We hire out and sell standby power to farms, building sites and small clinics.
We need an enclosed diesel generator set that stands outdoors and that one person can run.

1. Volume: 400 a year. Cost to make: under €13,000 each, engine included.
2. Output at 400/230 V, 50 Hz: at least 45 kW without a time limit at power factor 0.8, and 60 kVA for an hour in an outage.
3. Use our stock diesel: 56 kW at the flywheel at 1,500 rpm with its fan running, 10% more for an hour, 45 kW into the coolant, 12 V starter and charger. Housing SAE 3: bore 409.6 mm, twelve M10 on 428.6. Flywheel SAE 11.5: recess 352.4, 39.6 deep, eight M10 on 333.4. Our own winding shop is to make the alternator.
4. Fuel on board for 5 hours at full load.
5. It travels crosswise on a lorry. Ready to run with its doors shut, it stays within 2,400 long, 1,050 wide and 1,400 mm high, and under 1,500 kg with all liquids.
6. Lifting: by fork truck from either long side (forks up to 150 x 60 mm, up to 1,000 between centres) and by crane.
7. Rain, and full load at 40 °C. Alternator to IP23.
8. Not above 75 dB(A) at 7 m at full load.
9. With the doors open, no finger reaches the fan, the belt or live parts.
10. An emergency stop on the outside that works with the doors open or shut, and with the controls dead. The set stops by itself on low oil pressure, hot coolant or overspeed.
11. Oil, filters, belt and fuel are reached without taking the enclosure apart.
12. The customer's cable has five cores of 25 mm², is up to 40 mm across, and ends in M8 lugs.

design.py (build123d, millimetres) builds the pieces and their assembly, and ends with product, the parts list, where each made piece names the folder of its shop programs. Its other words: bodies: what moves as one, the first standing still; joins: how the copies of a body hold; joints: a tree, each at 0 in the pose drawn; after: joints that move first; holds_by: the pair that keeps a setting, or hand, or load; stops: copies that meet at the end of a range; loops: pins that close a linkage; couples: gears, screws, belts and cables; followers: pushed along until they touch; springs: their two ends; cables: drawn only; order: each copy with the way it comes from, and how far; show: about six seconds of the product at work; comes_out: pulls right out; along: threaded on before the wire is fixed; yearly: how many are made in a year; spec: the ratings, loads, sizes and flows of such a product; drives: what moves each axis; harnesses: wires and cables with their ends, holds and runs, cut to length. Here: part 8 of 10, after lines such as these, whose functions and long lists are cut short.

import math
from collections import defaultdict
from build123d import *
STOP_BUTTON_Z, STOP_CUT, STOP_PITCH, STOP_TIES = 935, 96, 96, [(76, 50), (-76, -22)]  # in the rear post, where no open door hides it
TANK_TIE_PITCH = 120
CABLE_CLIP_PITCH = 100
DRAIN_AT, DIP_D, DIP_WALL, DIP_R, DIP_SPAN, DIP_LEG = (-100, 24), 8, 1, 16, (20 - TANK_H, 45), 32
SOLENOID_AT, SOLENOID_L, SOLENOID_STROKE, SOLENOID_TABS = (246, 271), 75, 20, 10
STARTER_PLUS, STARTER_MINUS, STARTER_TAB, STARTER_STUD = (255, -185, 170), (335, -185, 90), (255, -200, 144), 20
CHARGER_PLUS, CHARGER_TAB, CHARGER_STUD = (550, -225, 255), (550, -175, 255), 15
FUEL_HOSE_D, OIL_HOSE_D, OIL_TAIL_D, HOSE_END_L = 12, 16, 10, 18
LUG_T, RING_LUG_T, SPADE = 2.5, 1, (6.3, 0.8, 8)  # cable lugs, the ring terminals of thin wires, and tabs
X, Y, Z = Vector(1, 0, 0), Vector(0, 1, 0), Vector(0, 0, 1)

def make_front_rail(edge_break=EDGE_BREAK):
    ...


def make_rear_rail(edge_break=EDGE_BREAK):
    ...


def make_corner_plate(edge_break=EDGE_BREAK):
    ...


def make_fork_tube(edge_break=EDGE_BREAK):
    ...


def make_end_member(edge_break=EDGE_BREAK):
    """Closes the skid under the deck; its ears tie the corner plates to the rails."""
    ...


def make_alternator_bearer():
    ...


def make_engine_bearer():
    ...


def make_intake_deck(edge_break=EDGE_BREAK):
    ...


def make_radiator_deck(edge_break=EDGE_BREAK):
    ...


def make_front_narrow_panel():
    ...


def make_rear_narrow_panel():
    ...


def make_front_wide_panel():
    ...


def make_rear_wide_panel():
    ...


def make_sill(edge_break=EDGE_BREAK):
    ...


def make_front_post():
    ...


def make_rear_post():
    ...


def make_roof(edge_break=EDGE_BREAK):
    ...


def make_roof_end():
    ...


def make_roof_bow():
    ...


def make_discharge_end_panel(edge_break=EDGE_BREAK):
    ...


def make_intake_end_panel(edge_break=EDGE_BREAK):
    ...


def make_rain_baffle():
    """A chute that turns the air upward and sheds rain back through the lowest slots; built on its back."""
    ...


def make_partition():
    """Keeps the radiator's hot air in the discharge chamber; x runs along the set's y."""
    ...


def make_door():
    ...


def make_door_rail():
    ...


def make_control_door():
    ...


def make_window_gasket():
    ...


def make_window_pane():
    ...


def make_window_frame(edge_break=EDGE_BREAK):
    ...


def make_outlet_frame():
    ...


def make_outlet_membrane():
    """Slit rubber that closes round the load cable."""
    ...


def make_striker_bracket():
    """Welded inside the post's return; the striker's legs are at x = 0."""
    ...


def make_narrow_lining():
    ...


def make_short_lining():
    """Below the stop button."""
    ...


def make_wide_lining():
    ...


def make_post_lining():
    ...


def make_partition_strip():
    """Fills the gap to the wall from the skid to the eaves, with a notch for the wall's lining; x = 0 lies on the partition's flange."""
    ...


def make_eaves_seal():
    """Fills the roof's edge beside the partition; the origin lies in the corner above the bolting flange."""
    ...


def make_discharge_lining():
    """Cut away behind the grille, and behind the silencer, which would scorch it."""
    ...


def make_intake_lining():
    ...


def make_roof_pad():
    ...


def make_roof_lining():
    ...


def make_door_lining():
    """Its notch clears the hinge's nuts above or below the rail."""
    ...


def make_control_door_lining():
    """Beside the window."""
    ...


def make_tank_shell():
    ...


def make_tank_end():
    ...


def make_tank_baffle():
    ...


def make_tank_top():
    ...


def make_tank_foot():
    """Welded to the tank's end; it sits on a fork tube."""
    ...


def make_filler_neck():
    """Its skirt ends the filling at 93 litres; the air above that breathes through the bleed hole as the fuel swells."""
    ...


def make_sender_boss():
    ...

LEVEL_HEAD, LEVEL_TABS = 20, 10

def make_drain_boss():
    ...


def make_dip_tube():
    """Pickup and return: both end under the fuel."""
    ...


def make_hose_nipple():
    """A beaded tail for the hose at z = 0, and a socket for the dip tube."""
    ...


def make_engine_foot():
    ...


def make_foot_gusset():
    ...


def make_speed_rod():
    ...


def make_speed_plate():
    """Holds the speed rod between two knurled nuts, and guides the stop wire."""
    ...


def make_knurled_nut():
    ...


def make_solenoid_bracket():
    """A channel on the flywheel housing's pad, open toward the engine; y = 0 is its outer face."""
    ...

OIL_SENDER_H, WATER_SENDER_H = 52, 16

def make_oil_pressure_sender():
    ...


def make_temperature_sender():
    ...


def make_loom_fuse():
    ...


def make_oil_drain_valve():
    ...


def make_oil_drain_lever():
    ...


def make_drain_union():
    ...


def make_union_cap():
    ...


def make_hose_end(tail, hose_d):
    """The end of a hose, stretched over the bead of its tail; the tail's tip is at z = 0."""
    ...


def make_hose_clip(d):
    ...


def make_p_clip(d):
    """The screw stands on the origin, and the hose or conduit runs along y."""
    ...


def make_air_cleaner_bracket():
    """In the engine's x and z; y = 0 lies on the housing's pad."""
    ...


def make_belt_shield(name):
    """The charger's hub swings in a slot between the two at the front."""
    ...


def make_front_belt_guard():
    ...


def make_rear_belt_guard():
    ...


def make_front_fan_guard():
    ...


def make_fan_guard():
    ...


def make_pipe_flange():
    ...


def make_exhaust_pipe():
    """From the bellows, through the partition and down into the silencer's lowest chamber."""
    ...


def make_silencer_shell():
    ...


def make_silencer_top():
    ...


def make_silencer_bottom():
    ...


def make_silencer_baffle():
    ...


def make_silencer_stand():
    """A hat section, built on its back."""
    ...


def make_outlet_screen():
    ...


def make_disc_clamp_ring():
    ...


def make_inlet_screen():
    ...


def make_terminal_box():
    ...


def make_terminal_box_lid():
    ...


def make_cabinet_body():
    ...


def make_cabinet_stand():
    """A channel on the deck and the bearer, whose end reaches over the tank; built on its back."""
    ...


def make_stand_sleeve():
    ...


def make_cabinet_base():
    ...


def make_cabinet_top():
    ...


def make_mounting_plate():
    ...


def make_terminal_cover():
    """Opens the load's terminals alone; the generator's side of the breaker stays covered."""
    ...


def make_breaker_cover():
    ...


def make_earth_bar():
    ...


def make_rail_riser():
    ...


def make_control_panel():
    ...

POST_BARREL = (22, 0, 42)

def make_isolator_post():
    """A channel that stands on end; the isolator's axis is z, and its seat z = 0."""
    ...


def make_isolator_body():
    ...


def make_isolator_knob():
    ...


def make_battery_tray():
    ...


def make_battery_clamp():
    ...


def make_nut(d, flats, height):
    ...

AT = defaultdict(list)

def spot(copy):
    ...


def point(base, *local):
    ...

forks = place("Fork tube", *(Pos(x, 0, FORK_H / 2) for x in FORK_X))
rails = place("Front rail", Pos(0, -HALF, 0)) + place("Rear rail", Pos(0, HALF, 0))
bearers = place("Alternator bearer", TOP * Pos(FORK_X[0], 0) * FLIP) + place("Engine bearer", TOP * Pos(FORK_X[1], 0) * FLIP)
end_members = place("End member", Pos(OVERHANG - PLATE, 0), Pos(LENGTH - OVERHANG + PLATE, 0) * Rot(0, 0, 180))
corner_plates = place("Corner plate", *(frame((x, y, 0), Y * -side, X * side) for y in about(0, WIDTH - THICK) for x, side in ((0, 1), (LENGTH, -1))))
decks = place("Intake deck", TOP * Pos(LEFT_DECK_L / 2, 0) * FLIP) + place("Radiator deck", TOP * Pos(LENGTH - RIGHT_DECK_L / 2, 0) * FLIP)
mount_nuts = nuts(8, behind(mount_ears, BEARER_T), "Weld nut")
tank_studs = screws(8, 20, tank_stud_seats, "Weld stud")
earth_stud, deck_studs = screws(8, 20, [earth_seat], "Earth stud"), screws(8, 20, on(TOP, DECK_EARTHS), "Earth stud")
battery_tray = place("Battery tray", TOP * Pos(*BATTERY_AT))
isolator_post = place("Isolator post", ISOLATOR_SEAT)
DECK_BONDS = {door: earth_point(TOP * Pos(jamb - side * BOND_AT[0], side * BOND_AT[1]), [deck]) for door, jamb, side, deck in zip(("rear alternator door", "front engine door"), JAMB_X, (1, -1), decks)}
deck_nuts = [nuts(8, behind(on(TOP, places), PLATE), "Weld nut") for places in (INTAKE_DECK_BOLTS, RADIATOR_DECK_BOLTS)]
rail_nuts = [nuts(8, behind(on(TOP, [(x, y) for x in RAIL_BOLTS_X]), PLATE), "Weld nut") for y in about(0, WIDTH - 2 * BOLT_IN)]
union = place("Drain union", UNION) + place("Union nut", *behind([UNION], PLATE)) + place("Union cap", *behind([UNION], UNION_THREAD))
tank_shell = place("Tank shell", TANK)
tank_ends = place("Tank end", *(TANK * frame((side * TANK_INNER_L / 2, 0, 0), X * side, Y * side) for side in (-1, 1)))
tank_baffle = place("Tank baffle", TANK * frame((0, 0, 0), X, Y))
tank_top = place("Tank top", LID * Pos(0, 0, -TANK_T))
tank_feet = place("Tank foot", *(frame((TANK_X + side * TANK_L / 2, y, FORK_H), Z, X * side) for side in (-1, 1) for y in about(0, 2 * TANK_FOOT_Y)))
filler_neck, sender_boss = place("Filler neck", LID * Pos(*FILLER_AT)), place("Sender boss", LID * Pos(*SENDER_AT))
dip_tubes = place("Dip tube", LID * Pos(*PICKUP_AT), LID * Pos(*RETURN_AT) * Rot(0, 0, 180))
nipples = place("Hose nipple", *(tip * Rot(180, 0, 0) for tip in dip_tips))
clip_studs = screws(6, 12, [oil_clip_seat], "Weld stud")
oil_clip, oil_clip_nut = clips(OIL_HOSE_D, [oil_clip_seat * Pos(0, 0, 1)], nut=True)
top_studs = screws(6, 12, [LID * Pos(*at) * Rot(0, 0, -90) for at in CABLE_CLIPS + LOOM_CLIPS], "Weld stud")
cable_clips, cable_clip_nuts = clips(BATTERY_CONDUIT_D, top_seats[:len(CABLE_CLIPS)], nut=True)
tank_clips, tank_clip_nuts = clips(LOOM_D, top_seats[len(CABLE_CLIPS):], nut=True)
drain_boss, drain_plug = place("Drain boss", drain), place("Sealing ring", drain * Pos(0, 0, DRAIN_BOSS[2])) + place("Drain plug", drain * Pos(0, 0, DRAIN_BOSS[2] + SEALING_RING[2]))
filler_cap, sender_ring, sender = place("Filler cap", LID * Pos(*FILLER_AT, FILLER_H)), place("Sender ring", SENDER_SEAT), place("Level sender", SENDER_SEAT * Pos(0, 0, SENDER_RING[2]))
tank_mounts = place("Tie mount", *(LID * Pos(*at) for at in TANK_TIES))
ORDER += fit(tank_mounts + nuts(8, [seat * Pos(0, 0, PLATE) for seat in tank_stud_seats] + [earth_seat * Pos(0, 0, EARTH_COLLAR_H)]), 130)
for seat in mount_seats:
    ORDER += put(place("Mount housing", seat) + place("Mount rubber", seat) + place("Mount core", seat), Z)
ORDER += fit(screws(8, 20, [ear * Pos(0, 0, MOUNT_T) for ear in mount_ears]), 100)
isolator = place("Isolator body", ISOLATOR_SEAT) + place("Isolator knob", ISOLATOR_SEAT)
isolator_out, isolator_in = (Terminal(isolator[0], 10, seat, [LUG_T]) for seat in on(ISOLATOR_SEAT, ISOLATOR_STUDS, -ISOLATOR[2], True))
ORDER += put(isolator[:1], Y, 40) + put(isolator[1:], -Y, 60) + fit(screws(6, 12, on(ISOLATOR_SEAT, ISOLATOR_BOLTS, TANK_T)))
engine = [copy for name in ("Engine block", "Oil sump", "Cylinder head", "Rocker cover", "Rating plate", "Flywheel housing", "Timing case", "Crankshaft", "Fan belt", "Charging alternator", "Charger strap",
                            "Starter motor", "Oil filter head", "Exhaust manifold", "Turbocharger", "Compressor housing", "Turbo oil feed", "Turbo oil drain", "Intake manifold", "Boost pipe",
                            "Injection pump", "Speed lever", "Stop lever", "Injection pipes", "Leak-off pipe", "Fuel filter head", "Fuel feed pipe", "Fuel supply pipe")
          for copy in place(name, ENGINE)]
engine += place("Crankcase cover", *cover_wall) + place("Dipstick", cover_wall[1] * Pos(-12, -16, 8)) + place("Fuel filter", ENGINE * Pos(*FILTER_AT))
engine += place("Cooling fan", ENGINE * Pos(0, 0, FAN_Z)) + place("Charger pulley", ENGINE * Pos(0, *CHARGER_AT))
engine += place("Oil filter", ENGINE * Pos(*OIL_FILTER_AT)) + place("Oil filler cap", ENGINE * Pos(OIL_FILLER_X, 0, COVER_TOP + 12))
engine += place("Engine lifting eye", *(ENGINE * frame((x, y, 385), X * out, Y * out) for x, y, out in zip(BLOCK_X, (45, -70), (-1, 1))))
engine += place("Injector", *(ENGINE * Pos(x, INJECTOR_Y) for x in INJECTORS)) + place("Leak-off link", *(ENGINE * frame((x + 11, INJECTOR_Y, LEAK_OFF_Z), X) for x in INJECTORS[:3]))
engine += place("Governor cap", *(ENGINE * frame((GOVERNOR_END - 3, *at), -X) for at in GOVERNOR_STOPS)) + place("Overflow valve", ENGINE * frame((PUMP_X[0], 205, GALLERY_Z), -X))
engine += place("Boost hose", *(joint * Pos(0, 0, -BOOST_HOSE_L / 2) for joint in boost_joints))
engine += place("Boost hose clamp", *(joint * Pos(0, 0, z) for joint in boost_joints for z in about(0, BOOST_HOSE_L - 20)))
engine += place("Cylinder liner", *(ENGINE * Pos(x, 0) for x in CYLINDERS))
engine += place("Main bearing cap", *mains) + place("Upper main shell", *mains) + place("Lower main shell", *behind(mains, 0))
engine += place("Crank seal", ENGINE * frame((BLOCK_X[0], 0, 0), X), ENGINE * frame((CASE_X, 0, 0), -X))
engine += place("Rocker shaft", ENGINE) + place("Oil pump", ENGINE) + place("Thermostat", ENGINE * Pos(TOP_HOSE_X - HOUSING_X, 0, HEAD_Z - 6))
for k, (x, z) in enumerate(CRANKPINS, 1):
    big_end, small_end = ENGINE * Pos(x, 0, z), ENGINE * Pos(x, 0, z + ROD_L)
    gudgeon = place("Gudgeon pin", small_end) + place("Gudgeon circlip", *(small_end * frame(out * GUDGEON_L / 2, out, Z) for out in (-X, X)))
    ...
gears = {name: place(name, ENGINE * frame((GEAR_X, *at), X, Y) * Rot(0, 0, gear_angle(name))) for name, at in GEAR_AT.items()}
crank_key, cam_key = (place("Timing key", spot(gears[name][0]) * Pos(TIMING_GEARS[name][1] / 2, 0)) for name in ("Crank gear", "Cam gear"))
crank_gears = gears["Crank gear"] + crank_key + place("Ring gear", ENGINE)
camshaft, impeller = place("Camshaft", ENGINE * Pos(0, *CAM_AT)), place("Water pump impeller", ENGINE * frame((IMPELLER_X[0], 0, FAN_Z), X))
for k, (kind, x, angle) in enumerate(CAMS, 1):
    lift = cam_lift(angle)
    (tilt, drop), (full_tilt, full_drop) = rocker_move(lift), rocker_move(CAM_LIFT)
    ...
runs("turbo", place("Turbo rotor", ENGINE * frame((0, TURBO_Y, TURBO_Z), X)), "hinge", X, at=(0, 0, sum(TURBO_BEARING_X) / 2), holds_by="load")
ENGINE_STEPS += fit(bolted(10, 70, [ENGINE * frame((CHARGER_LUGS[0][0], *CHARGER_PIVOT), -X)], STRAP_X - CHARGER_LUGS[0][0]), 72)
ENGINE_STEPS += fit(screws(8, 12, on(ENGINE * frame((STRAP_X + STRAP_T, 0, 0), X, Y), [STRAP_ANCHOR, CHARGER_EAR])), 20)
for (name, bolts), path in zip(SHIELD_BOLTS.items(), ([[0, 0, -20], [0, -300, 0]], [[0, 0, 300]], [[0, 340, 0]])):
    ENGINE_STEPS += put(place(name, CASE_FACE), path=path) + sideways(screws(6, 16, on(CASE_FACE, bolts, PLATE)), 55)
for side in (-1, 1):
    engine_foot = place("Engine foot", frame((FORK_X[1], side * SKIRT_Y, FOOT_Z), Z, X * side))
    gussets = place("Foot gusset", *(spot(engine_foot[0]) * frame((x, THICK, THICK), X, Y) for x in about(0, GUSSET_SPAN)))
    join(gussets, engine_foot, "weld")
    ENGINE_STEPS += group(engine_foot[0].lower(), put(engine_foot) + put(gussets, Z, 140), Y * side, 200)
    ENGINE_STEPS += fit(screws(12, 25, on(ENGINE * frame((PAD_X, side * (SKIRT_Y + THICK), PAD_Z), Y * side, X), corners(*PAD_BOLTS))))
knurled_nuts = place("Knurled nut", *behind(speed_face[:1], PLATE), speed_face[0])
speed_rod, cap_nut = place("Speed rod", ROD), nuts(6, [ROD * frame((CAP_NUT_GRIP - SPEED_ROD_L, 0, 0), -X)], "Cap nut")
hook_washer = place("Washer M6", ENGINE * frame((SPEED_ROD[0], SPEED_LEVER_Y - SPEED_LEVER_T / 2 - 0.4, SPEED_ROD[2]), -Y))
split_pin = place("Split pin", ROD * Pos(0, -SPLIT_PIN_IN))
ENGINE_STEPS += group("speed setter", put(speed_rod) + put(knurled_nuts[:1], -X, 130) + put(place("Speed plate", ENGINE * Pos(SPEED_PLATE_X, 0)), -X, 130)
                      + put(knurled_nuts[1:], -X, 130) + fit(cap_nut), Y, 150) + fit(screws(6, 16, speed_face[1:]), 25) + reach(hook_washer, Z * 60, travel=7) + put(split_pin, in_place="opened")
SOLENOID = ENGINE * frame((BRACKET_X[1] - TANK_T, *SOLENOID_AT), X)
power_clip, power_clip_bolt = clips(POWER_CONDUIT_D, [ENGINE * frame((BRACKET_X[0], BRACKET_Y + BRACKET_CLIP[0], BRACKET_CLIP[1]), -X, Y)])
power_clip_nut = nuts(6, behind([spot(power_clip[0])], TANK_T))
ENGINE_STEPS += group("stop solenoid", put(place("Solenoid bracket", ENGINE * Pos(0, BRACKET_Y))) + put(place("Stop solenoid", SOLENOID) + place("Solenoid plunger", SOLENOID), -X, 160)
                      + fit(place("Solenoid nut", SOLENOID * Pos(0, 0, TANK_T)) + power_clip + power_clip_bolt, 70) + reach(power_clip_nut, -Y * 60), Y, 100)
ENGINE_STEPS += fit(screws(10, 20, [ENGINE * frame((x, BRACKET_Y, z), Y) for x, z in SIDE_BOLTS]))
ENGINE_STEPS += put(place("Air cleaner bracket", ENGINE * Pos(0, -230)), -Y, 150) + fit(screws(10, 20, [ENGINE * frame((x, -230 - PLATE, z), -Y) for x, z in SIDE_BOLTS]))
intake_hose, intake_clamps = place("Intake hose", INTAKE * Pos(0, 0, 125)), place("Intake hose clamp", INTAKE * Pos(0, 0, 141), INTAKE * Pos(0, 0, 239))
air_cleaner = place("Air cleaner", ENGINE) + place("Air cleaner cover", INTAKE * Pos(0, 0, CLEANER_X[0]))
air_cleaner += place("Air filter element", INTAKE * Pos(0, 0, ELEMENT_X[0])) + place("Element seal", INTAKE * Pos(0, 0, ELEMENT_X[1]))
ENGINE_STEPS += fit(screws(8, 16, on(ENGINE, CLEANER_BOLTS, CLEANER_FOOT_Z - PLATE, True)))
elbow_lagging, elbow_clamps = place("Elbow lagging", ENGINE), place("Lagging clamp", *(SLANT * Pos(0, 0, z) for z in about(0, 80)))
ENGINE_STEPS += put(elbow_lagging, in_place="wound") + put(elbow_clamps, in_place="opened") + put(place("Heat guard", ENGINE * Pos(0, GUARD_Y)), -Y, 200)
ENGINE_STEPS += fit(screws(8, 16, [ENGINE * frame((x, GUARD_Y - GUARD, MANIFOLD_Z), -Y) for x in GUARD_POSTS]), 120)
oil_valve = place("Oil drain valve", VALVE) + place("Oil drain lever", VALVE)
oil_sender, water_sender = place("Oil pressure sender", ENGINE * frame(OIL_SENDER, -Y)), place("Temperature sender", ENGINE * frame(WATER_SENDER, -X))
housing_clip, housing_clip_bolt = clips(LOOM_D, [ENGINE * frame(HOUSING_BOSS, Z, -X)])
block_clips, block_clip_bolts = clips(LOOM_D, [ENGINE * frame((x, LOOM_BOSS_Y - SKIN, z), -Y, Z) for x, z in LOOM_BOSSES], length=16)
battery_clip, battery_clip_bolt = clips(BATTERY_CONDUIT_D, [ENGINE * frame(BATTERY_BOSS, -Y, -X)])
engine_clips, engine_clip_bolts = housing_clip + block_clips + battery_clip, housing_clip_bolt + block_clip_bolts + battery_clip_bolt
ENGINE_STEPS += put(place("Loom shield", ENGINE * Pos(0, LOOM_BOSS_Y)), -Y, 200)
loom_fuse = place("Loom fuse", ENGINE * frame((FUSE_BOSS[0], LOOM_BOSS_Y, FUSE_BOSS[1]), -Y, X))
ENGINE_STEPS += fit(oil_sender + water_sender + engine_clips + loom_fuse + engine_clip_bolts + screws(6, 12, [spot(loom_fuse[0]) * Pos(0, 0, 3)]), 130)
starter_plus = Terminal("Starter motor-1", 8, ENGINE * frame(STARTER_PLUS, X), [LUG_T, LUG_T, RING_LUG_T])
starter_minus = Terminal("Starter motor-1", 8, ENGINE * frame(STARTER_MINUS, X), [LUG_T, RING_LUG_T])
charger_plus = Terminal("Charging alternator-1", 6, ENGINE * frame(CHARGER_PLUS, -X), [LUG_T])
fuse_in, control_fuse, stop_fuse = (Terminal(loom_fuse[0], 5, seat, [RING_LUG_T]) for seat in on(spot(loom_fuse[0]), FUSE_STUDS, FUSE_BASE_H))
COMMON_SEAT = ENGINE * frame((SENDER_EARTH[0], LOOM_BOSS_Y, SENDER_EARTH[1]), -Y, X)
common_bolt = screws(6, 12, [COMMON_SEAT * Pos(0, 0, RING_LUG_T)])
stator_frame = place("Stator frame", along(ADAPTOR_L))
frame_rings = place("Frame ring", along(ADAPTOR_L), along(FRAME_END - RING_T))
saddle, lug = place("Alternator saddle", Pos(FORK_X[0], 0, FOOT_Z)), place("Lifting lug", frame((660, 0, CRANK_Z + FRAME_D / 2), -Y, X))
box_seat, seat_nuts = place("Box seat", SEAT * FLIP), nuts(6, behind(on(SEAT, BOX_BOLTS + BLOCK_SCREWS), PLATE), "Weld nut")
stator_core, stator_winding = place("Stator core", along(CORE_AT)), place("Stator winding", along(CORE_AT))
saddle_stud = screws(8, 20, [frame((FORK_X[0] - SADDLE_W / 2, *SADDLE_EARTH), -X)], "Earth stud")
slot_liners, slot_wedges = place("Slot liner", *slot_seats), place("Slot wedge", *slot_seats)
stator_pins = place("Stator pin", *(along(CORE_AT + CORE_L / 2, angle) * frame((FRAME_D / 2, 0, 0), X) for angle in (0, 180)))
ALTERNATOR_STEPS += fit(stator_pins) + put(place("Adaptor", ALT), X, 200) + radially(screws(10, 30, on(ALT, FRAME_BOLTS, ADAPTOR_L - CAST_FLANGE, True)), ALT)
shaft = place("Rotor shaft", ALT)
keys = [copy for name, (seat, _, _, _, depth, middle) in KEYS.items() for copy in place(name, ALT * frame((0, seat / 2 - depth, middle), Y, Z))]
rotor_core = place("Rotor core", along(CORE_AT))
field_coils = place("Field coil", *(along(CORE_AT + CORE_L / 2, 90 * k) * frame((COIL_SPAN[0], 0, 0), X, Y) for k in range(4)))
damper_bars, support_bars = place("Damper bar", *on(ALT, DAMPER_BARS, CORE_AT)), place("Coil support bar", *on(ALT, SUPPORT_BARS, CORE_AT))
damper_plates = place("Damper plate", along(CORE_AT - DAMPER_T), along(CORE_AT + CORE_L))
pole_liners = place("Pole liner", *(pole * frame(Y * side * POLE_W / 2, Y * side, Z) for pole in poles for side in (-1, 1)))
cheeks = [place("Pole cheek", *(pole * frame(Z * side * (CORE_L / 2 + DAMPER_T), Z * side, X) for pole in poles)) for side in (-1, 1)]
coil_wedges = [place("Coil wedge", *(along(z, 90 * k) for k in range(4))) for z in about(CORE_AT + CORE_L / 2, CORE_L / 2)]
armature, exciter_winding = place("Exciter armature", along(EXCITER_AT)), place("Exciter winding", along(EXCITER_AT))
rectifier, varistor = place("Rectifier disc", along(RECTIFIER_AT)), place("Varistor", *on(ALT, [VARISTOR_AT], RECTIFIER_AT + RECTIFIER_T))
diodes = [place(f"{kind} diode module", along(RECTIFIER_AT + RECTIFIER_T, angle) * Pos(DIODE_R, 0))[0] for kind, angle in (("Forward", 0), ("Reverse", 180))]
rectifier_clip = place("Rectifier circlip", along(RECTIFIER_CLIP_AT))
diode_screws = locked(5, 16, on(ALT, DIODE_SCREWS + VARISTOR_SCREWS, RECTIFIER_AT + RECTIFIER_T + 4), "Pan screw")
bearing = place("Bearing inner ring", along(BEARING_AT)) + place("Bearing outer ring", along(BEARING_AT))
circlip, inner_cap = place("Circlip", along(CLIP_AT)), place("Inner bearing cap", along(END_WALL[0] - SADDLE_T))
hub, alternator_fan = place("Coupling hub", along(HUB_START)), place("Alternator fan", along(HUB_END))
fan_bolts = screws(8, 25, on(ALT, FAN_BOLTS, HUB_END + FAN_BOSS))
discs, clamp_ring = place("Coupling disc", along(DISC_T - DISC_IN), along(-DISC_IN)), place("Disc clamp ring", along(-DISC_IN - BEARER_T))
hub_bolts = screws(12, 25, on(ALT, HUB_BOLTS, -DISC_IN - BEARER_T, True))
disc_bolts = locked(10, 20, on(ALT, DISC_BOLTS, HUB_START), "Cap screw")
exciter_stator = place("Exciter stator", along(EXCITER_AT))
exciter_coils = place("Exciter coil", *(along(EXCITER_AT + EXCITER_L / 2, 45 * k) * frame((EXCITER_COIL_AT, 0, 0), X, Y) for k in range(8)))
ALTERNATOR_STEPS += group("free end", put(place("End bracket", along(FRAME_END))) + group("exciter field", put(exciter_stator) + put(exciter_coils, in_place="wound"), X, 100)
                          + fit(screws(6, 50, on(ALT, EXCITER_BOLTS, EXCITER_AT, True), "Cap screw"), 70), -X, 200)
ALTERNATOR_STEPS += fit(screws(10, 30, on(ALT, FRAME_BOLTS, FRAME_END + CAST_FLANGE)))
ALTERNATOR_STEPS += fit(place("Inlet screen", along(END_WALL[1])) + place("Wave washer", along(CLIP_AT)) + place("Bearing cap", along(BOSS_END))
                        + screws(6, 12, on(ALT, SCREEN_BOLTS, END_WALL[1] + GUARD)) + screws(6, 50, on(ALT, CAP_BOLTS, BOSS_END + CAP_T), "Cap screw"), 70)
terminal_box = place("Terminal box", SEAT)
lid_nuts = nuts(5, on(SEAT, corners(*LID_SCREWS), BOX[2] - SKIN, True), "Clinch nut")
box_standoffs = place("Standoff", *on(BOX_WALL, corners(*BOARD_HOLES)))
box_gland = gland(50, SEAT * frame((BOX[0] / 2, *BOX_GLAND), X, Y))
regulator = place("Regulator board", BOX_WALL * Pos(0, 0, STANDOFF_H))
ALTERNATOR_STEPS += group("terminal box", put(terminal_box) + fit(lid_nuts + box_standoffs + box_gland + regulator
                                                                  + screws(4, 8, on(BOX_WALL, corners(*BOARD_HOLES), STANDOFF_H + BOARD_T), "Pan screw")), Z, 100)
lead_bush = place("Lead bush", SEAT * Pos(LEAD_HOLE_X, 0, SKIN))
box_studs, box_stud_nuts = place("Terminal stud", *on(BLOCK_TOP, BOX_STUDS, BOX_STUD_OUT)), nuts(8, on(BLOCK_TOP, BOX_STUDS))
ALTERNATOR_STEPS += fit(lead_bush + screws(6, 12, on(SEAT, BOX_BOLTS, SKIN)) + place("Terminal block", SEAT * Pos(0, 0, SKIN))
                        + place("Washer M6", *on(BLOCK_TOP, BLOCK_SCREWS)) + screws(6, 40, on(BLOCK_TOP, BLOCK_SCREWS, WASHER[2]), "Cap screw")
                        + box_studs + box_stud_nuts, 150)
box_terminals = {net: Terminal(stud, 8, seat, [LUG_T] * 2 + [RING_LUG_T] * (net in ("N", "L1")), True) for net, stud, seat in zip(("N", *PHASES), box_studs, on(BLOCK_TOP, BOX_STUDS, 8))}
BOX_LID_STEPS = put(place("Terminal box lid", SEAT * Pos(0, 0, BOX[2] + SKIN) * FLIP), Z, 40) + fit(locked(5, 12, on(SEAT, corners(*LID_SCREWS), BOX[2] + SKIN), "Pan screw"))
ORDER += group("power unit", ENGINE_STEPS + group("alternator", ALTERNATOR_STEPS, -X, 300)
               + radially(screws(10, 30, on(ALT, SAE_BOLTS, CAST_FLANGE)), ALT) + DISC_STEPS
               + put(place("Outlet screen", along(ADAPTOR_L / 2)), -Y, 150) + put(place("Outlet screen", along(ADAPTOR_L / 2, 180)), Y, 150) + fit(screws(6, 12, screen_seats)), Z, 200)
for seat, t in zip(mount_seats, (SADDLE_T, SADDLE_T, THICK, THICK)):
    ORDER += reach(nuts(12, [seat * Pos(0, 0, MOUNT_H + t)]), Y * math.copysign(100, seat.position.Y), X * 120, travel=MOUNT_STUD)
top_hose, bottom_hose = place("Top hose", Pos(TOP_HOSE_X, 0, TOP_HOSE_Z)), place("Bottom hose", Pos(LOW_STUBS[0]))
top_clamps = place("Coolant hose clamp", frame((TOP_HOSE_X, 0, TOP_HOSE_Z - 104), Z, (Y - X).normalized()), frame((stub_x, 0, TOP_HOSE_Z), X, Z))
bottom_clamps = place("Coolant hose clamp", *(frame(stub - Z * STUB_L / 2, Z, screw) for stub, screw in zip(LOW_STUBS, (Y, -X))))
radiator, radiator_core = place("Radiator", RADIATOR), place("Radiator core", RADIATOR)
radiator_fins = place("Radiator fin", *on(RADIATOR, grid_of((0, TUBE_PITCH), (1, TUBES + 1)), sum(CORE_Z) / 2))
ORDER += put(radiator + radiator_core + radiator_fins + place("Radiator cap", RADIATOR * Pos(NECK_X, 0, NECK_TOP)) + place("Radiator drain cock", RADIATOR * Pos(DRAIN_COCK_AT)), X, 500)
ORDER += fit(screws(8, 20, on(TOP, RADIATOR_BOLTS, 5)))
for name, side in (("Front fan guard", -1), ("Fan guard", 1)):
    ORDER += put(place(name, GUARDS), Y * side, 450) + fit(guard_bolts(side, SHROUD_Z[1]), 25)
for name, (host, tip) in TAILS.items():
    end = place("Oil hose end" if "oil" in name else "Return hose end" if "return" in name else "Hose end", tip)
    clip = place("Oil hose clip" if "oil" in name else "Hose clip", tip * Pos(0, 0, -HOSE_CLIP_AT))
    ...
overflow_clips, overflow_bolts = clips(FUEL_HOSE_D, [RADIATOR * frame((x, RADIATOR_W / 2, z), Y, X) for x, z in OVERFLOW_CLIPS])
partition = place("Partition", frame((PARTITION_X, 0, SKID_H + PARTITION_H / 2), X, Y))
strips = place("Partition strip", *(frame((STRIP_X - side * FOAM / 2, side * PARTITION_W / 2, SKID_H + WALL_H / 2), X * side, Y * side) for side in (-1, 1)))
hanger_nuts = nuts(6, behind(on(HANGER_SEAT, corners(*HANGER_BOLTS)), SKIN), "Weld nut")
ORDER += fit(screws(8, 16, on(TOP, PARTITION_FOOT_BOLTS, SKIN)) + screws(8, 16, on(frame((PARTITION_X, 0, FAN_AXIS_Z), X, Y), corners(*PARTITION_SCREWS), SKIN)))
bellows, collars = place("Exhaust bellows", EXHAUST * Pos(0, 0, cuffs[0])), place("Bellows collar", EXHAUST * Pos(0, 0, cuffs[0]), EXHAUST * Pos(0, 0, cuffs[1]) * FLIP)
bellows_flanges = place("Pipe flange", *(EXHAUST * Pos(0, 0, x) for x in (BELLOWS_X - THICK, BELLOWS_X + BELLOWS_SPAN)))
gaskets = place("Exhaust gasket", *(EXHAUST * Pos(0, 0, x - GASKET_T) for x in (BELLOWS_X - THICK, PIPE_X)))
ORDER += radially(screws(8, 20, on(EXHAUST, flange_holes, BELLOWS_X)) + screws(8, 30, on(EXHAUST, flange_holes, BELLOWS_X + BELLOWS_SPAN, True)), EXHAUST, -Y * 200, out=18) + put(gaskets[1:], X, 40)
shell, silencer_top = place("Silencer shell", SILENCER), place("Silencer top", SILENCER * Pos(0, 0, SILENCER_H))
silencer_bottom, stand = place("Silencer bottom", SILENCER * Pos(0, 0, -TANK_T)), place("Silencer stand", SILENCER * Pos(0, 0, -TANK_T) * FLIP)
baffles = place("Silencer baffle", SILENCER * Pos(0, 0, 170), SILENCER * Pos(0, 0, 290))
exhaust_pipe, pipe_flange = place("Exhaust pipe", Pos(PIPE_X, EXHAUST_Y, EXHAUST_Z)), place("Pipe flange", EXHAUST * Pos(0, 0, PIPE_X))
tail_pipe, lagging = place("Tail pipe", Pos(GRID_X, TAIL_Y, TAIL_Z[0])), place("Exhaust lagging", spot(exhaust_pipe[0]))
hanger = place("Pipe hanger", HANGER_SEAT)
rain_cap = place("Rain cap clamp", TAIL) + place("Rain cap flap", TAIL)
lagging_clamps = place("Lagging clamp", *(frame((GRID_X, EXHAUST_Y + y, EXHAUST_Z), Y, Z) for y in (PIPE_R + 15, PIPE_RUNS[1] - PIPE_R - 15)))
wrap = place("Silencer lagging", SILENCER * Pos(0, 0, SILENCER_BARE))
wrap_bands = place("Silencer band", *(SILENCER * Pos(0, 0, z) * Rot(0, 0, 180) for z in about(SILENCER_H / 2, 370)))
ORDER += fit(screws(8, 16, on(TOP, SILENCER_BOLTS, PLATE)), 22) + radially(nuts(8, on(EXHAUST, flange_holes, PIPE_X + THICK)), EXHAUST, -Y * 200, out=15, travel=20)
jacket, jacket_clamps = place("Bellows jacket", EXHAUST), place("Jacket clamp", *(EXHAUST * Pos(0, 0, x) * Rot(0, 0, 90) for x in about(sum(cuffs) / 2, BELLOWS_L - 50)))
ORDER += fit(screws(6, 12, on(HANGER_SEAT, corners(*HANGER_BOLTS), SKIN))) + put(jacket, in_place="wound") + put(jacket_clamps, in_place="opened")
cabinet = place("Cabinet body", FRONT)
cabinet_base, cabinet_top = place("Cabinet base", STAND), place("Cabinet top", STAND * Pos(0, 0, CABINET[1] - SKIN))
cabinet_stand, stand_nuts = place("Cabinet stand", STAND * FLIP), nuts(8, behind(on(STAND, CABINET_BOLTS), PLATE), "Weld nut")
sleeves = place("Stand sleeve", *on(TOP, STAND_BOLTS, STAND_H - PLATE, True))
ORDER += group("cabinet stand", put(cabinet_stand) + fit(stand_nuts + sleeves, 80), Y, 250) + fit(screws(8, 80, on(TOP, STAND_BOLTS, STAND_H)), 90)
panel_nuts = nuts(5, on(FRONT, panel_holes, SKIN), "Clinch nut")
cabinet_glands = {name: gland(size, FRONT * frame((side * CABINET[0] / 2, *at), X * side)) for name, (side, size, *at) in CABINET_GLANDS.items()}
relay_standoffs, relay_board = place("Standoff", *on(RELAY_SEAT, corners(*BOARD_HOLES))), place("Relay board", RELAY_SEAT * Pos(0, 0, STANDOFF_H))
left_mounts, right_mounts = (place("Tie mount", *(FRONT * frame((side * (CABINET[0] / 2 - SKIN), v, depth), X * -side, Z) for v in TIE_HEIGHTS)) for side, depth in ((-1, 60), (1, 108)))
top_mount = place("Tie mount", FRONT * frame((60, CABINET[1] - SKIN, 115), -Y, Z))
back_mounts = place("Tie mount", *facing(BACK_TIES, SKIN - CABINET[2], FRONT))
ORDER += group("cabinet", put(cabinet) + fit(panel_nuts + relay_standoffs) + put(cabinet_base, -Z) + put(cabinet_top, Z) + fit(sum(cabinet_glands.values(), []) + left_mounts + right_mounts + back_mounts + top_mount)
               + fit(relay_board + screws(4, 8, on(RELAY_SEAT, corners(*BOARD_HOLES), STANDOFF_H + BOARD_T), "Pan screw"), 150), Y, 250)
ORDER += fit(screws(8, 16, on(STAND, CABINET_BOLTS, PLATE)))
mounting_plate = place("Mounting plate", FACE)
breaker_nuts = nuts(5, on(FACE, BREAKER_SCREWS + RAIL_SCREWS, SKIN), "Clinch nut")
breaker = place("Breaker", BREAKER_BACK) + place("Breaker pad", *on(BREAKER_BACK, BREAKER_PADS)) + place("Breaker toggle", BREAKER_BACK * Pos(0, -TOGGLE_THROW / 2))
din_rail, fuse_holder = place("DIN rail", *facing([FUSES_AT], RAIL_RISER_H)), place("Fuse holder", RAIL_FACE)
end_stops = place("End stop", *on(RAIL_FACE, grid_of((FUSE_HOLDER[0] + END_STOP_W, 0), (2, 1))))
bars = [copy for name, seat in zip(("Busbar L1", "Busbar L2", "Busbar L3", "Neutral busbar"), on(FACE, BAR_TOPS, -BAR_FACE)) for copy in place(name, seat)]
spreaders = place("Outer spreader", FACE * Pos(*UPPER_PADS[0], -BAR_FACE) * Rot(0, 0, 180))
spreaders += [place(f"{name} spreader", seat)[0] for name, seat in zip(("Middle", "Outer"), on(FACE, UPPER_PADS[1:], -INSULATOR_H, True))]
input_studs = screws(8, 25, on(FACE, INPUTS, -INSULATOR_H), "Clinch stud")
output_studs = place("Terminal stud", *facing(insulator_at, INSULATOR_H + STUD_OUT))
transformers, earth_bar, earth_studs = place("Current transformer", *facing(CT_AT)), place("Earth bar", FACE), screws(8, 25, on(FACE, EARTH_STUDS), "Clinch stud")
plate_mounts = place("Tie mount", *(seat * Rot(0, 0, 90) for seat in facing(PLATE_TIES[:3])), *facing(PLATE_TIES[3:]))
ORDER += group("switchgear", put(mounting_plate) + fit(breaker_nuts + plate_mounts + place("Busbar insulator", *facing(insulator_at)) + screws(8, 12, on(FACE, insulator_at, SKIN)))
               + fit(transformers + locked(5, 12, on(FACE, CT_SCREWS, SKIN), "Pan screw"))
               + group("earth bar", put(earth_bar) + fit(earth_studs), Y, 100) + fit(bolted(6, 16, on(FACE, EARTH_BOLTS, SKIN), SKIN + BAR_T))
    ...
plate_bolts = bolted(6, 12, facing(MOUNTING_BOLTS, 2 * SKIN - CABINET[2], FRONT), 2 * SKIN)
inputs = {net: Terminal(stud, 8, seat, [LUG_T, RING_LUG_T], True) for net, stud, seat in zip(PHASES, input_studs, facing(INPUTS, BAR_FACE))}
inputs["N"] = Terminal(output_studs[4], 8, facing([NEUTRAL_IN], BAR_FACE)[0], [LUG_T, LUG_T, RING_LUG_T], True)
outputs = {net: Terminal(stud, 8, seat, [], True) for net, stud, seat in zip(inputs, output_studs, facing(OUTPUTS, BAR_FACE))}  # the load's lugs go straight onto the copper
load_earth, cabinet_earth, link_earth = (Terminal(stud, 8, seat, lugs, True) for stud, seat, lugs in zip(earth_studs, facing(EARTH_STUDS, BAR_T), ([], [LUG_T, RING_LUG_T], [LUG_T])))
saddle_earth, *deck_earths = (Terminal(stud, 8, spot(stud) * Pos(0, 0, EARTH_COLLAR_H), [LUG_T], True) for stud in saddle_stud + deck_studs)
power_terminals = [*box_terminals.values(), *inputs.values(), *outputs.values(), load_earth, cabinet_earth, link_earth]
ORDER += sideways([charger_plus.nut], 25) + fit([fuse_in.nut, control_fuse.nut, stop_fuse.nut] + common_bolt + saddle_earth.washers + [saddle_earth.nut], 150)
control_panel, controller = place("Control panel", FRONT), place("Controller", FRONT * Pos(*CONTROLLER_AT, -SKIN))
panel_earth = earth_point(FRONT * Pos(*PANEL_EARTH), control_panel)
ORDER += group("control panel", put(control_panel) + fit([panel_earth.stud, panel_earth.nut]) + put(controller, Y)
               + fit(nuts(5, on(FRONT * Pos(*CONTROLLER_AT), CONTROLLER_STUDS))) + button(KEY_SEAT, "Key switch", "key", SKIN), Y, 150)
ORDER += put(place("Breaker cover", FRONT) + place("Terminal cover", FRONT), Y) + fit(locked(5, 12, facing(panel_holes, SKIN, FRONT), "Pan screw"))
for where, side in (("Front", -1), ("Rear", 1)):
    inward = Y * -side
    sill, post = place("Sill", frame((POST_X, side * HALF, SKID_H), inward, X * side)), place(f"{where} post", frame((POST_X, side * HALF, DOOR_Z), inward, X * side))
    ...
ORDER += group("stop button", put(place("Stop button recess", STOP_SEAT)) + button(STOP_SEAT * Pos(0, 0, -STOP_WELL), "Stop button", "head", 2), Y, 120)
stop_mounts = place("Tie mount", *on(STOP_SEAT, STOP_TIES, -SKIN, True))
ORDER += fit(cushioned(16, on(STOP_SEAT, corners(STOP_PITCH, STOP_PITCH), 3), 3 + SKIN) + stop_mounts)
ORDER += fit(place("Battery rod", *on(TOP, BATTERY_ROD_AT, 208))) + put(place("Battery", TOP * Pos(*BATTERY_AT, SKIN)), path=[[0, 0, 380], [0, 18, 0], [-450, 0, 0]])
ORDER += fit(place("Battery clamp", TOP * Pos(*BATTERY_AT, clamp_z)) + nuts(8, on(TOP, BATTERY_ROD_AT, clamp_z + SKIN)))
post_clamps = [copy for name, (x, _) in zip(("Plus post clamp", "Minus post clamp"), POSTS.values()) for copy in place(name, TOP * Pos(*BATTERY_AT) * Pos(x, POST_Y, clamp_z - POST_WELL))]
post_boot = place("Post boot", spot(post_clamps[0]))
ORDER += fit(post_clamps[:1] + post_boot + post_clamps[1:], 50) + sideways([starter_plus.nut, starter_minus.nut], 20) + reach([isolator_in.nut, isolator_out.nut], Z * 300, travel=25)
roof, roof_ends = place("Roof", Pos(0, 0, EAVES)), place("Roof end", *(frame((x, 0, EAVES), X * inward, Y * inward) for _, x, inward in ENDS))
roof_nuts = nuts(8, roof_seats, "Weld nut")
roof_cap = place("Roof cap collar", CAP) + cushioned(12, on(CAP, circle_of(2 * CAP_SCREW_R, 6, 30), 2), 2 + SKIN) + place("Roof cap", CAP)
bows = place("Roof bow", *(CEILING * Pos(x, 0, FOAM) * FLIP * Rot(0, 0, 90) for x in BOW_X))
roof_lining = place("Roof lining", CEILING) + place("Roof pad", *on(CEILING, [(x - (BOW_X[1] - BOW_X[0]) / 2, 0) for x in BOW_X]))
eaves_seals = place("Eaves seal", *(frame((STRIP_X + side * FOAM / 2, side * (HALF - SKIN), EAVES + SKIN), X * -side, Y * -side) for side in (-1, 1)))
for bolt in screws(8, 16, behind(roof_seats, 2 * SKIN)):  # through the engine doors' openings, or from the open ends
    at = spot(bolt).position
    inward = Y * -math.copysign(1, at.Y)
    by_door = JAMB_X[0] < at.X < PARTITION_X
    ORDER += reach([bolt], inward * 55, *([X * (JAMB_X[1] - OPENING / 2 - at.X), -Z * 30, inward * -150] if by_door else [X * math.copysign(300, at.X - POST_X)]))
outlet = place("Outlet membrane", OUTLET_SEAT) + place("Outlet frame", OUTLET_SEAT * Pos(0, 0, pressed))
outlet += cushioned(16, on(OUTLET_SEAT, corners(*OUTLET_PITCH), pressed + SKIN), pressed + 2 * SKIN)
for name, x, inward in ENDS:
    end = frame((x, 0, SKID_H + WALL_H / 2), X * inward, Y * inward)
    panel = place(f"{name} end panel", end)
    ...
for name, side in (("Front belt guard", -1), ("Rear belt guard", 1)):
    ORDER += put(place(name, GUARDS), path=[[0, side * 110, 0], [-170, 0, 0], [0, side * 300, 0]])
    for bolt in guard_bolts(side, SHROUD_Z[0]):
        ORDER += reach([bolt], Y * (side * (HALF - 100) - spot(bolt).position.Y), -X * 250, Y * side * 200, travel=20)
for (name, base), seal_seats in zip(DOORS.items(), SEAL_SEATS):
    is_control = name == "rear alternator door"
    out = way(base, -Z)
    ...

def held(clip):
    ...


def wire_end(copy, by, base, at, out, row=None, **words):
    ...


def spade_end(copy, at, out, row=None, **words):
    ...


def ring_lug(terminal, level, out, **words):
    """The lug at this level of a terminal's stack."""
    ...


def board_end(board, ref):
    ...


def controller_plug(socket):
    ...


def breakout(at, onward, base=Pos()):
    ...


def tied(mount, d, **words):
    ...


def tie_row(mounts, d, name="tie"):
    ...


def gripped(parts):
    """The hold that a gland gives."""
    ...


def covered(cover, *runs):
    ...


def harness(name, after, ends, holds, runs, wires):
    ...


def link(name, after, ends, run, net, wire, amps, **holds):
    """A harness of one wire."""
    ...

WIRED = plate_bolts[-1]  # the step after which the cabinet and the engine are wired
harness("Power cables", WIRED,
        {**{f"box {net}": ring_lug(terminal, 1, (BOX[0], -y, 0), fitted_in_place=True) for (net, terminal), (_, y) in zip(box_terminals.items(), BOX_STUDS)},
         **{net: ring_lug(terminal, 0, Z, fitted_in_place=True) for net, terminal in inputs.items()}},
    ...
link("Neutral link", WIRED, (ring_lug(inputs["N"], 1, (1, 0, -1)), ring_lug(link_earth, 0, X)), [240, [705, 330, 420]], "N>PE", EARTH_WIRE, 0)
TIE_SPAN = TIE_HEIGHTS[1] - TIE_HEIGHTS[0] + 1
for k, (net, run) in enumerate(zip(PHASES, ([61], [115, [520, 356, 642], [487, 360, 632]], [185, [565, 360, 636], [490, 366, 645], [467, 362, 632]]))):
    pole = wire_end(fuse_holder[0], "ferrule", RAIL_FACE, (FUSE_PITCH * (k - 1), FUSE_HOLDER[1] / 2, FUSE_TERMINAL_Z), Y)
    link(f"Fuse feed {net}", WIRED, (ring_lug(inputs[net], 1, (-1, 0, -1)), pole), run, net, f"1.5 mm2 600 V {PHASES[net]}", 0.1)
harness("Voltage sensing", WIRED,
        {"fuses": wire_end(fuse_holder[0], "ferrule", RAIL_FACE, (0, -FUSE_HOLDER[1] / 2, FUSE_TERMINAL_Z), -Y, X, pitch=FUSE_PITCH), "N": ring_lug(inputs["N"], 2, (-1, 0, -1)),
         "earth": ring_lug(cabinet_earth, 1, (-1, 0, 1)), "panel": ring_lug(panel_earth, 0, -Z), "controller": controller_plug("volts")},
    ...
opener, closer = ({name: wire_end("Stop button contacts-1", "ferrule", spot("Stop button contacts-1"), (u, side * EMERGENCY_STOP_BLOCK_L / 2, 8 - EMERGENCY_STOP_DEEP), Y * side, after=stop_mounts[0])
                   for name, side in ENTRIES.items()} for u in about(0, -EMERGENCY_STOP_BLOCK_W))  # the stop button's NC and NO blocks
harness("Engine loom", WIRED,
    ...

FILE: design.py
        {"supply": board_end(relay_board, "J1"), "start relay": board_end(relay_board, "J2"), "stop relay": board_end(relay_board, "J3"),
         "controller": controller_plug("senders") | {"fitted_in_place": True}, "level": spade_end(sender[0], (0, 0, LEVEL_HEAD), Z, Y, pitch=LEVEL_TABS),
         "solenoid": wire_end("Stop solenoid-1", "flag", Pos(), point(SOLENOID, 0, 0, -SOLENOID_L - SPADE[2] / 2), (-1, 0, -4), Y, pitch=SOLENOID_TABS, mm2=4),
         "water": spade_end(water_sender[0], (0, 0, WATER_SENDER_H), Z), "oil": spade_end(oil_sender[0], (0, 0, OIL_SENDER_H), Z),
         "starter": spade_end("Starter motor-1", STARTER_TAB, X), "lamp": spade_end("Charging alternator-1", CHARGER_TAB, -X),
         "fuse": ring_lug(control_fuse, 0, Z), "stop fuse": ring_lug(stop_fuse, 0, Z), **closer, "block": wire_end(common_bolt[0], "ring M6", COMMON_SEAT, (0, 0, 0), -X, Z),
         "charge in": ring_lug(starter_plus, 1, Z), "minus": ring_lug(starter_minus, 1, Z), "charge out": ring_lug(charger_plus, 0, (0, 1, -1))},
        {"board": breakout((655, 272, 835), X), **tie_row(right_mounts, 14), "gland": gripped(cabinet_glands["loom"]),
         "under cabinet": held(tank_clips[0]), "tank": held(tank_clips[1]), "level fork": breakout((965, 299, 216), X), **tie_row(tank_mounts, 5, "tank tie"),
         "solenoid fork": breakout((960, 165, 715), (-1, -2, 0)), **{name: held(clip) for name, clip in zip(("housing", "first clip", "second clip"), engine_clips)},
         "water fork": breakout((938, -55, 689), (1, -5, 0)), "starter fork": breakout((1120, -136, 707), X), "charger fork": breakout((1215, -138, 707), X),
         "post": tied(stop_mounts[1], 13, after=stop_mounts[0]), "button fork": breakout((962, 405, STOP_BUTTON_Z + 35), (-1, -4, 2))},
        [["supply", 85, "board"], ["start relay", 65, [630, 264, 855], "board"], ["stop relay", 118, "board"], ["controller", 115, [612, 295, 865], "board"],
         *covered("spiral", ["board", 98, "tie 4", TIE_SPAN, "tie 3", TIE_SPAN, "tie 2", TIE_SPAN, "tie 1", 135, [700, 275, 330], "gland"]),
         *covered("conduit 15", ["gland", 168, "under cabinet", 61, "tank", 31, "level fork", 650, [1050, 265, 225], [1075, 222, 290], [1050, 208, 380], [1003, 185, 605], "solenoid fork", 175, "housing",
                                 56, "water fork", 185, [985, -125, 700], "first clip", 41, "starter fork", 96, "charger fork", 126, "second clip"]),
         *covered("sleeve", ["level fork", 100, "tank tie 1", *(step for k in range(2, 6) for step in (TANK_TIE_PITCH + 1, f"tank tie {k}")), 140, [1040, -310, 260], "level"],
                  ["solenoid fork", 120, [950, 195, 698], [941, 232, 690], "solenoid"],
                  ["water fork", 160, [935, -75, 780], "water"], ["charger fork", 175, [1265, -205, 660], "oil"], ["second clip", 150, [1400, -160, 680], "charge out"]),
         *covered("conduit 10", ["solenoid fork", 475, [935, 130, 760], [960, 200, 840], [970, 350, 835], "post", 69, "button fork"]),
         ["button fork", 110, [915, 368, 985], "upper"], ["button fork", 160, [918, 368, 885], "lower"], ["starter fork", 160, [1200, -160, 690], "stop fuse"], ["charger fork", 95, "block"],
         ["starter fork", 100, "charge in"], ["starter fork", 125, "fuse"], ["starter fork", 180, [1185, -180, 655], "starter"], ["charger fork", 175, [1240, -165, 650], "minus"],
         ["second clip", 103, "lamp"]],
        [["+12V", "supply.1", "fuse.1", "6 mm2 red", 16], ["GND", "supply.2", "minus.1", "4 mm2 black", 2], ["START", "start relay.1", "starter.1", "2.5 mm2 silicone yellow", 15],
         ["GND", "minus.1", "solenoid.1", "1.5 mm2 silicone black", 10], ["STOP", "stop relay.2", "solenoid.2", "1.5 mm2 silicone violet", 10],
         ["STOP_FEED", "stop fuse.1", "upper.1", "1.5 mm2 silicone red", 10], ["STOP", "lower.1", "solenoid.2", "1.5 mm2 silicone violet", 10],
         ["BATTERY", "charge out.1", "charge in.1", "10 mm2 silicone red", 35], ["CHARGING", "controller.1", "lamp.1", "0.75 mm2 blue", 0.2], ["OIL", "controller.2", "oil.1", "0.75 mm2 green", 0.02],
         ["WATER", "controller.3", "water.1", "0.75 mm2 white", 0.02], ["FUEL", "controller.4", "level.1", "0.75 mm2 orange", 0.02], ["COMMON", "controller.5", "level.2", "0.75 mm2 grey", 0.02],
         ["COMMON", "controller.5", "block.1", "0.75 mm2 grey", 0.04]])
link("Loom feed", WIRED, (ring_lug(starter_plus, 2, (0, 1, 1)), ring_lug(fuse_in, 0, (-1, 0, 2))), [105, [1160, -145, 675]], "BATTERY", "6 mm2 red", 26)
plus_post, minus_post = (wire_end("Battery-1", "ferrule", spot(clamp), POST_BARREL, Z, drawn=clamp) for clamp in post_clamps)
CHARGE_AMPS = 35  # the battery's cables also carry 400 A for the seconds of a start
link("Isolator lead", post_clamps[-1], (minus_post, ring_lug(isolator_in, 0, (-1, 0, 2))), [450, [170, -365, 450], [400, -315, 470]], "MINUS", "35 mm2 flex black", CHARGE_AMPS)
harness("Battery cables", post_clamps[-1],
        {"plus post": plus_post, "isolator": ring_lug(isolator_out, 0, (1, 0, -2)), "plus": ring_lug(starter_plus, 0, -Y), "minus": ring_lug(starter_minus, 0, -Y)},
        {"battery": breakout((605, -262, 275), (3, 3, -4)), **{f"clip {k + 1}": held(clip) for k, clip in enumerate(cable_clips + battery_clip)}, "starter": breakout((1180, -250, 485), (0, -1, 1))},
        [["isolator", 145, "battery"], ["starter", 107, "minus"], *covered("conduit 13", ["plus post", 440, [440, -372, 470], [540, -345, 465], [575, -295, 350], "battery"], ["starter", 182, "plus"]),
         *covered("conduit 25", ["battery", 142, "clip 1", CABLE_CLIP_PITCH + 1, "clip 2", CABLE_CLIP_PITCH + 1, "clip 3", 385, [1020, -230, 245], [1150, -240, 270], "clip 4", 112, "starter"])],
        [["BATTERY", "plus post.1", "plus.1", "35 mm2 flex red", CHARGE_AMPS], ["GND", "isolator.1", "minus.1", "35 mm2 flex black", CHARGE_AMPS]])

def copies(name, piece):
    return [where * piece for where in AT[name]]


if __name__ == "__main__":
    assembly = Compound(children=[
        *copies("Fork tube", make_fork_tube()),  # Fork tube
        *copies("Front rail", make_front_rail()),  # Front rail
        *copies("Rear rail", make_rear_rail()),  # Rear rail
        *copies("Corner plate", make_corner_plate()),  # Corner plate
        *copies("End member", make_end_member()),  # End member
        *copies("Alternator bearer", make_alternator_bearer()),  # Alternator bearer
        *copies("Engine bearer", make_engine_bearer()),  # Engine bearer
        *copies("Intake deck", make_intake_deck()),  # Intake deck
        *copies("Radiator deck", make_radiator_deck()),  # Radiator deck
        *copies("Cabinet stand", make_cabinet_stand()),  # Cabinet stand
        *copies("Stand sleeve", make_stand_sleeve()),  # Stand sleeve
        *copies("Battery tray", make_battery_tray()),  # Battery tray
        *copies("Isolator post", make_isolator_post()),  # Isolator post
        *copies("Isolator body", make_isolator_body()),  # Isolator body
        *copies("Isolator knob", make_isolator_knob()),  # Isolator knob
        *copies("Battery clamp", make_battery_clamp()),  # Battery clamp
        *copies("Engine foot", make_engine_foot()),  # Engine foot
        *copies("Foot gusset", make_foot_gusset()),  # Foot gusset
        *copies("Solenoid bracket", make_solenoid_bracket()),  # Solenoid bracket
        *copies("Air cleaner bracket", make_air_cleaner_bracket()),  # Air cleaner bracket
        *copies("Tank shell", make_tank_shell()),  # Tank shell
        *copies("Tank end", make_tank_end()),  # Tank end
        *copies("Tank baffle", make_tank_baffle()),  # Tank baffle
        *copies("Tank top", make_tank_top()),  # Tank top
        *copies("Tank foot", make_tank_foot()),  # Tank foot
        *copies("Filler neck", make_filler_neck()),  # Filler neck
        *copies("Sender boss", make_sender_boss()),  # Sender boss
        *copies("Drain boss", make_drain_boss()),  # Drain boss
        *copies("Dip tube", make_dip_tube()),  # Dip tube
        *copies("Hose nipple", make_hose_nipple()),  # Hose nipple
        *copies("Roof", make_roof()),  # Roof
        *copies("Roof end", make_roof_end()),  # Roof end
        *copies("Roof bow", make_roof_bow()),  # Roof bow
        *copies("Front narrow panel", make_front_narrow_panel()),  # Front narrow panel
        *copies("Rear narrow panel", make_rear_narrow_panel()),  # Rear narrow panel
        *copies("Front wide panel", make_front_wide_panel()),  # Front wide panel
        *copies("Rear wide panel", make_rear_wide_panel()),  # Rear wide panel
        *copies("Sill", make_sill()),  # Sill
        *copies("Front post", make_front_post()),  # Front post
        *copies("Rear post", make_rear_post()),  # Rear post
        *copies("Striker bracket", make_striker_bracket()),  # Striker bracket
        *copies("Intake end panel", make_intake_end_panel()),  # Intake end panel
        *copies("Rain baffle", make_rain_baffle()),  # Rain baffle
        *copies("Discharge end panel", make_discharge_end_panel()),  # Discharge end panel
        *copies("Partition", make_partition()),  # Partition
        *copies("Door", make_door()),  # Door
        *copies("Control door", make_control_door()),  # Control door
        *copies("Door rail", make_door_rail()),  # Door rail
        *copies("Cabinet body", make_cabinet_body()),  # Cabinet body
        *copies("Cabinet base", make_cabinet_base()),  # Cabinet base
        *copies("Cabinet top", make_cabinet_top()),  # Cabinet top
        *copies("Breaker cover", make_breaker_cover()),  # Breaker cover
        *copies("Terminal cover", make_terminal_cover()),  # Terminal cover
        *copies("Earth bar", make_earth_bar()),  # Earth bar
        *copies("Rail riser", make_rail_riser()),  # Rail riser
        *copies("Control panel", make_control_panel()),  # Control panel
        *copies("Window frame", make_window_frame()),  # Window frame
        *copies("Outlet frame", make_outlet_frame()),  # Outlet frame
        *copies("Fan guard", make_fan_guard()),  # Fan guard
        *copies("Front fan guard", make_front_fan_guard()),  # Front fan guard
        *copies("Front belt guard", make_front_belt_guard()),  # Front belt guard
        *copies("Rear belt guard", make_rear_belt_guard()),  # Rear belt guard
        *copies("Lower belt shield", make_belt_shield("Lower belt shield")),  # Lower belt shield
        *copies("Upper belt shield", make_belt_shield("Upper belt shield")),  # Upper belt shield
        *copies("Rear belt shield", make_belt_shield("Rear belt shield")),  # Rear belt shield
        *copies("Oil drain valve", make_oil_drain_valve()),  # Oil drain valve
        *copies("Oil drain lever", make_oil_drain_lever()),  # Oil drain lever
        *copies("Drain union", make_drain_union()),  # Drain union
        *copies("Union nut", make_nut(16, 24, 6)),  # Union nut
        *copies("Union cap", make_union_cap()),  # Union cap
        *copies("Hose end", make_hose_end(DIP_D, FUEL_HOSE_D)),  # Hose end
        *copies("Oil hose end", make_hose_end(OIL_TAIL_D, OIL_HOSE_D)),  # Oil hose end
        *copies("Return hose end", make_hose_end(DIP_D, FUEL_HOSE_D)),  # Return hose end
        *copies("Hose clip", make_hose_clip(FUEL_HOSE_D)),  # Hose clip
        *copies("Oil hose clip", make_hose_clip(OIL_HOSE_D)),  # Oil hose clip
        *copies("P-clip 12", make_p_clip(12)),  # P-clip 12
        *copies("P-clip 16", make_p_clip(16)),  # P-clip 16
        *copies("P-clip 20", make_p_clip(20)),  # P-clip 20
        *copies("P-clip 32", make_p_clip(32)),  # P-clip 32
        *copies("P-clip 40", make_p_clip(40)),  # P-clip 40
        *copies("Oil pressure sender", make_oil_pressure_sender()),  # Oil pressure sender
        *copies("Temperature sender", make_temperature_sender()),  # Temperature sender
        *copies("Loom fuse", make_loom_fuse()),  # Loom fuse
        *copies("Outlet screen", make_outlet_screen()),  # Outlet screen
        *copies("Inlet screen", make_inlet_screen()),  # Inlet screen
        *copies("Terminal box", make_terminal_box()),  # Terminal box
        *copies("Terminal box lid", make_terminal_box_lid()),  # Terminal box lid
        *copies("Roof lining", make_roof_lining()),  # Roof lining
        *copies("Roof pad", make_roof_pad()),  # Roof pad
        *copies("Narrow lining", make_narrow_lining()),  # Narrow lining
        *copies("Short lining", make_short_lining()),  # Short lining
        *copies("Wide lining", make_wide_lining()),  # Wide lining
        *copies("Post lining", make_post_lining()),  # Post lining
        *copies("Intake lining", make_intake_lining()),  # Intake lining
        *copies("Discharge lining", make_discharge_lining()),  # Discharge lining
        *copies("Door lining", make_door_lining()),  # Door lining
        *copies("Control door lining", make_control_door_lining()),  # Control door lining
        *copies("Partition strip", make_partition_strip()),  # Partition strip
        *copies("Eaves seal", make_eaves_seal()),  # Eaves seal
        *copies("Window gasket", make_window_gasket()),  # Window gasket
        *copies("Outlet membrane", make_outlet_membrane()),  # Outlet membrane
        *copies("Window pane", make_window_pane()),  # Window pane
        *copies("Speed rod", make_speed_rod()),  # Speed rod
        *copies("Knurled nut", make_knurled_nut()),  # Knurled nut
        *copies("Speed plate", make_speed_plate()),  # Speed plate
        *copies("Mounting plate", make_mounting_plate()),  # Mounting plate
        *copies("Disc clamp ring", make_disc_clamp_ring()),  # Disc clamp ring
        *copies("Pipe flange", make_pipe_flange()),  # Pipe flange
        *copies("Exhaust pipe", make_exhaust_pipe()),  # Exhaust pipe
        *copies("Silencer shell", make_silencer_shell()),  # Silencer shell
        *copies("Silencer top", make_silencer_top()),  # Silencer top
        *copies("Silencer bottom", make_silencer_bottom()),  # Silencer bottom
        *copies("Silencer baffle", make_silencer_baffle()),  # Silencer baffle
        *copies("Silencer stand", make_silencer_stand()),  # Silencer stand
